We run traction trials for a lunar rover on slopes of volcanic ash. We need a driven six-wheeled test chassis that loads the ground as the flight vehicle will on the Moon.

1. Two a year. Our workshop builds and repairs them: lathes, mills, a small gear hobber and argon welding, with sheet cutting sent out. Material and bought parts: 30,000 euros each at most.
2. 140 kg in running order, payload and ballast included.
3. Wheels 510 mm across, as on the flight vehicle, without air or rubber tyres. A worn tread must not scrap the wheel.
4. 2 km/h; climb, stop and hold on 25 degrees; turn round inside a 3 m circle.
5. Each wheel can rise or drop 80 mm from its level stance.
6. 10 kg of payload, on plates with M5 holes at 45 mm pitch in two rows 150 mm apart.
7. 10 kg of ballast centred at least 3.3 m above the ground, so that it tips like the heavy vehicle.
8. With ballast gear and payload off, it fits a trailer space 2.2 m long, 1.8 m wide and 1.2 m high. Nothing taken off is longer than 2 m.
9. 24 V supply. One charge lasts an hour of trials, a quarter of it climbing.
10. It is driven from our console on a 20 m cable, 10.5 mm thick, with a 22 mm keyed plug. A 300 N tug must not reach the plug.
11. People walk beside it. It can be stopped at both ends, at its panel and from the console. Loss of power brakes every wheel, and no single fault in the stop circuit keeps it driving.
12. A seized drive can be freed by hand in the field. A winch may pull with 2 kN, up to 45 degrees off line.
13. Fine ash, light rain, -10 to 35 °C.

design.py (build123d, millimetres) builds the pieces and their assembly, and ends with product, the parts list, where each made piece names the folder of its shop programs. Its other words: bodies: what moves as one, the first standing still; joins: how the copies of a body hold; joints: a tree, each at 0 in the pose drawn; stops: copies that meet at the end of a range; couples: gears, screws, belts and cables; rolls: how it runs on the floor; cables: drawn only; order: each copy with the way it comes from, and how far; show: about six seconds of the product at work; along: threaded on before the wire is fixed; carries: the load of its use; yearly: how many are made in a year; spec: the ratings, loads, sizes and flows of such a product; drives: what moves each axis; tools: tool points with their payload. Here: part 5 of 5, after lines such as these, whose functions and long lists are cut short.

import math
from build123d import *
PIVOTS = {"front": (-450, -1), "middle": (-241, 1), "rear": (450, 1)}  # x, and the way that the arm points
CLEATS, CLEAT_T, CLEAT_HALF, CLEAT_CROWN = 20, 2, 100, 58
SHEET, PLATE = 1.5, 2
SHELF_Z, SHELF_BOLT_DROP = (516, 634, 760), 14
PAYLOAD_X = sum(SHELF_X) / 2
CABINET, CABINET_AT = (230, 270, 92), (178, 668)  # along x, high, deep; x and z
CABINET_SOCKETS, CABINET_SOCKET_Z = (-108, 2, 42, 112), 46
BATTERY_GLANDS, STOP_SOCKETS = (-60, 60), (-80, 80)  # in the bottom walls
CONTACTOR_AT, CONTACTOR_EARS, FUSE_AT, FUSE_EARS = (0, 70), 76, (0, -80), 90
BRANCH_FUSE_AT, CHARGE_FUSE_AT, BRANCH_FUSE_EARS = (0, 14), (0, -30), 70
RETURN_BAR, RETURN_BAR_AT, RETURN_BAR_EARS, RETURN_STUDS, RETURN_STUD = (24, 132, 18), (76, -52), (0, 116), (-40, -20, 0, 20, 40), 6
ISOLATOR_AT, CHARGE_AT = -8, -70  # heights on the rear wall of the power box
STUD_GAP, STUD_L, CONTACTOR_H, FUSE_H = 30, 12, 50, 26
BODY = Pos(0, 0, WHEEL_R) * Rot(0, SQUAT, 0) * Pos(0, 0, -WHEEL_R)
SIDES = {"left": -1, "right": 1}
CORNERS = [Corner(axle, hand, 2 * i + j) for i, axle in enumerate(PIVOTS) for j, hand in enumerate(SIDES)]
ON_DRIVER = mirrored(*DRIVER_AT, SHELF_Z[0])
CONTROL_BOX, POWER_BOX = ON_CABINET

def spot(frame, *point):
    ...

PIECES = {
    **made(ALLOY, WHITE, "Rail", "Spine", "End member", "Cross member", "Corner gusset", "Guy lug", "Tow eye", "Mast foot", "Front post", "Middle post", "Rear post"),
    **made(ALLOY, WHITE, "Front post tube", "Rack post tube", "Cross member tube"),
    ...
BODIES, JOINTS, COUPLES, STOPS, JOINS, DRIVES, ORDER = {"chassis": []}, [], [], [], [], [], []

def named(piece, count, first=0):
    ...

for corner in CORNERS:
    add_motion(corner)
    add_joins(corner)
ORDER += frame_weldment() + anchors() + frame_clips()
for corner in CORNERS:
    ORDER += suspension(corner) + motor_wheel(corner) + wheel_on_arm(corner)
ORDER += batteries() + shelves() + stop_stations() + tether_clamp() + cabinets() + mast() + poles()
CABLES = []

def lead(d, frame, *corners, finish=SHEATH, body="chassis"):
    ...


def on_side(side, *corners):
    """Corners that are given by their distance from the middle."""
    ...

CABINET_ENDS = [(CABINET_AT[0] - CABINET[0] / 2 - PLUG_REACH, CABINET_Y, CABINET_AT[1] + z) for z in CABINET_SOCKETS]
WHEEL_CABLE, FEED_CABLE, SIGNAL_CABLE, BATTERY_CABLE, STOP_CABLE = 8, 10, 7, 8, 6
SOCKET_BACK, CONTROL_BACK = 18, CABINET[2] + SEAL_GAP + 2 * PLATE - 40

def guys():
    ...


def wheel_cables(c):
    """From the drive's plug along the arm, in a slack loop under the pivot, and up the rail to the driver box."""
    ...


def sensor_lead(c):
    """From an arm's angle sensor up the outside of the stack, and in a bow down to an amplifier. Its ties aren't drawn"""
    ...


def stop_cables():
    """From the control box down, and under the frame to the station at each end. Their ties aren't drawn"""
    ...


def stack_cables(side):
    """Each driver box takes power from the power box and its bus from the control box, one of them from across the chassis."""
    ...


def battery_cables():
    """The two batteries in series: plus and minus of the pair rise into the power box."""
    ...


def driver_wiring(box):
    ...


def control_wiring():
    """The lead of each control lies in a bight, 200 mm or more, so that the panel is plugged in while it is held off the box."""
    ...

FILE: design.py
def power_wiring():
    x, z, stud = CABINET[0] / 2 - SOCKET_BACK, CABINET_SOCKET_Z, STUD_GAP / 2 + 4
    fuse_y, fuse_z, coil_y, coil_z = FUSE_AT[1], SHEET + FUSE_H + 7, CONTACTOR_AT[1], SHEET + CONTACTOR_H + 7
    bottom, switch_x, switch_y, charge_y = 9 - CABINET[1] / 2, 40 - CABINET[0] / 2, ISOLATOR_AT, CHARGE_FUSE_AT[1]
    right, left, link, instruments = CABINET_SOCKETS
    plus, minus = BATTERY_GLANDS
    branch_y, bar_x, bar_top, beside = BRANCH_FUSE_AT[1], RETURN_BAR_AT[0], SHEET + RETURN_BAR[2] + STUD_L, RETURN_STUD / 2
    to_battery, to_right, to_charge, to_left, to_controls = (RETURN_BAR_AT[1] + y for y in RETURN_STUDS)
    red = [
        (6, (plus, bottom, z), (plus, fuse_y, fuse_z), (-stud, fuse_y, fuse_z)),
        (6, (stud, fuse_y, fuse_z), (60, fuse_y, fuse_z), (60, -50, 62), (-10, -50, 62), (-40, switch_y - 6, z), (switch_x, switch_y - 6, z)),
        (6, (switch_x, switch_y + 6, z), (-52, switch_y + 6, z), (-52, coil_y, coil_z), (-stud, coil_y, coil_z)),
        (5, (stud, coil_y + 2, coil_z + 2), (60, coil_y + 2, coil_z + 14), (64, right + 2, coil_z + 10), (x - 12, right, z + 4), (x, right, z + 4)),
        (5, (stud, coil_y - 2, coil_z - 2), (52, coil_y - 2, coil_z - 2), (70, left + 2, z + 4), (x, left, z + 4)),
        (3, (switch_x, switch_y + 4, z - 6), (-62, switch_y + 4, z - 6), (-42, branch_y, fuse_z), (-stud, branch_y, fuse_z)),
        (3, (stud, fuse_y + 2, fuse_z + 3), (38, fuse_y + 2, fuse_z + 3), (38, charge_y, fuse_z), (stud, charge_y, fuse_z)),
        (3, (-stud, charge_y, fuse_z), (-50, charge_y, fuse_z), (-80, CHARGE_AT, z + 4), (-x, CHARGE_AT, z + 4)),
        (3, (stud, branch_y - 2, fuse_z), (40, branch_y - 2, fuse_z), (40, 24, 82), (72, link, 84), (x - 14, link, z + 4), (x, link, z + 4)),
        (3, (stud, branch_y + 2, fuse_z), (34, branch_y + 2, fuse_z), (34, 40, 84), (70, instruments, 78), (x - 14, instruments, z + 4), (x, instruments, z + 4))]
    black = [
        (6, (minus, bottom, z), (minus, bottom + 11, z), (bar_x, to_battery - beside, bar_top - 3)),
        (5, (x, right + 4, z - 4), (x - 9, right + 8, z - 4), (bar_x + beside, to_right, bar_top - 3)),
        (5, (x, left - 4, z - 4), (x - 9, left - 8, z - 4), (bar_x + beside, to_left, bar_top - 3)),
        (3, (-x, CHARGE_AT, z - 4), (-80, CHARGE_AT, z - 4), (-76, -104, 62), (50, -104, 62), (bar_x, to_charge, 62), (bar_x, to_charge, bar_top)),
        (3, (x, link, z - 4), (bar_x, link, z - 8), (bar_x, 20, bar_top - 3), (bar_x, to_controls + beside, bar_top - 3)),
        (3, (x, instruments, z - 4), (bar_x, instruments, z - 4), (bar_x, 90, bar_top - 9), (bar_x, to_controls + beside, bar_top - 9)),
        (3, (CONTACTOR_EARS / 2 - 10, coil_y - 12, 28), (60, coil_y - 12, 28), (x - 16, link - 4, z), (x, link - 4, z))]  # the coil's pair
    for finish, wires in (("red plastic", red), ("black plastic", black)):
        for d, *corners in wires:
            lead(d, POWER_BOX, *corners, finish=finish)


guys()
for corner in CORNERS:
    wheel_cables(corner)
    sensor_lead(corner)
for hand, driver_box in zip(SIDES.values(), ON_DRIVER):
    stack_cables(hand)
    driver_wiring(driver_box)
lead(SIGNAL_CABLE, BODY, *[corner for hand in (-1, 1) for corner in on_side(hand, CABINET_ENDS[2], (-56, *CABINET_ENDS[2][1:]))[::-hand]])
battery_cables()
stop_cables()
control_wiring()
power_wiring()


def arms(axle, lifted_by):
    return {f"{axle} {hand} arm": -PIVOTS[axle][1] * lifted_by for hand in SIDES}


product = {
    "name": "Six-wheeled lunar rover test chassis",
    "yearly": 2,
    "pieces": PIECES,
    "bodies": BODIES,
    "joins": JOINS,
    "joints": JOINTS,
    "stops": STOPS,
    "couples": COUPLES,
    "drives": DRIVES,
    "rolls": {"along": [-1, 0, 0], "wheels": [[f"{c.name} wheel", *c.copies("Cleat", CLEATS)] for c in CORNERS]},
    "tools": [{"on": "Top shelf-1", "at": spot(BODY, PAYLOAD_X, 0, SHELF_Z[-1]), "payload_kg": 10}],  # bolted across the two payload rails
    # Battery rail, 24 V 60 A: two 12 V 40 Ah batteries, double-insulated 16 mm2 cable, main fuse, isolator.
    # Return: the battery's minus, both feeds, the charge socket and the controls each have a stud on the 150 A return bar, which is insulated from the box.
    # Charge socket, 20 A: by its own fuse to the battery rail ahead of the isolator, so that the rover is charged switched off.
    # Drive rail, 24 V: from the battery rail through the contactor. A 105 C feed of 2 x 6 mm2, on two pins a pole, takes 29 A (48 at the peak) to each driver box; each board has a 20 A fuse in the box's wall.
    # Precharge: each driver board fills its capacitors from the hold rail through 47 ohm and two diodes; the contactor closes once all report 90 % of the battery's voltage, after 0.4 s.
    # Control rail, 24 V 10 A: from the isolator through the branch fuse to the right converter, and by the link cable to the control board, whose 7.5 A fuse feeds the left converter.
    # Behind that, the stop channels with the tether have a 0.5 A fuse, and so have the 5 V logic, the voltmeter and the ready lamp together.
    # Hold rail, 24 V 3.5 A: from the control rail through both stop relays. By a 2 A fuse and the bus cable of each side it alone feeds the brakes, the gate drivers and the drivers' logic,
    # and by a 1 A fuse the contactor's coil; no motor can feed it.
    # Instrument rails, 24 V 2.5 A: one isolating converter on each side, for its logger, gyro and two amplifiers.
    # Motors (16 A at the current limit, driving or braking): the bridge of the wheel's driver board, by two 1.5 mm2 cores of the wheel cable, which has a plug at each end.
    # Brakes (0.3 A, applied without current): the hold rail and the brake switch of the same board, by the wheel cable.
    # Encoders and motor thermistors (5 V): the sense plug of the same board, by the wheel cable.
    # Arm angle sensors (5 V): their own leads to the amplifiers. Gyros and amplifiers: their own cables to the loggers.
    # Driver boards: an RS-485 bus from the control board to each driver box. Above 31 V on the drive rail each board shuts its bridge and closes its brake, by a zener and two transistors.
    # Stop channels: the console's stop and hold-to-run grip, and then the rear station, the front station and the panel's button, each have a contact in both. Each channel holds one force-guided relay.
    # Channel A switches its relay's plus and channel B its relay's minus, so a crush between them blows their fuse and drops both. The rover's own buttons lie behind the tether, which can't bridge them.
    # A break in either cuts the hold rail, and with it the drive rail: all six bridges go dead and all six brakes close, whatever the controllers do.
    # The control board reads both channels, the relays' break contacts and the hold rail. It starts again only after all four have shown a stop; otherwise the ready lamp flashes.
    # The rover drives only from the console, a unit of its own, whose 20 m tether runs through the tether clamp to where a dust cap sits; without it both channels are open.
    # The tether has six cores: fused 24 V, return, the two channels and an RS-485 pair. In a usual halt the drivers slow the motors first, and the brakes only hold.
    # The panel's selectors and knob move nothing: they choose the driven axles, the torque limit and the top speed.
    "cables": CABLES,
    "order": ORDER,
    "show": [
        {"move": {"roll": 500}, "seconds": 1},
        {"move": {"roll": 850, **arms("front", 28)}, "seconds": 0.8},
        {"move": {"roll": 1200, **arms("front", 0)}, "seconds": 0.8},
        {"move": {"roll": 1550, **arms("middle", 20)}, "seconds": 0.8},
        {"move": {"roll": 1900, **arms("middle", 0)}, "seconds": 0.8},
        {"move": {"roll": 2250, **arms("rear", 5)}, "seconds": 0.8},
        {"move": {"roll": 2700, **arms("rear", 0)}, "seconds": 1},
    ],
    "spec": {"grams": 140000, "volts": 24},
    "carries": [{"on": named("Payload rail", 2), "newtons": 100}],
}
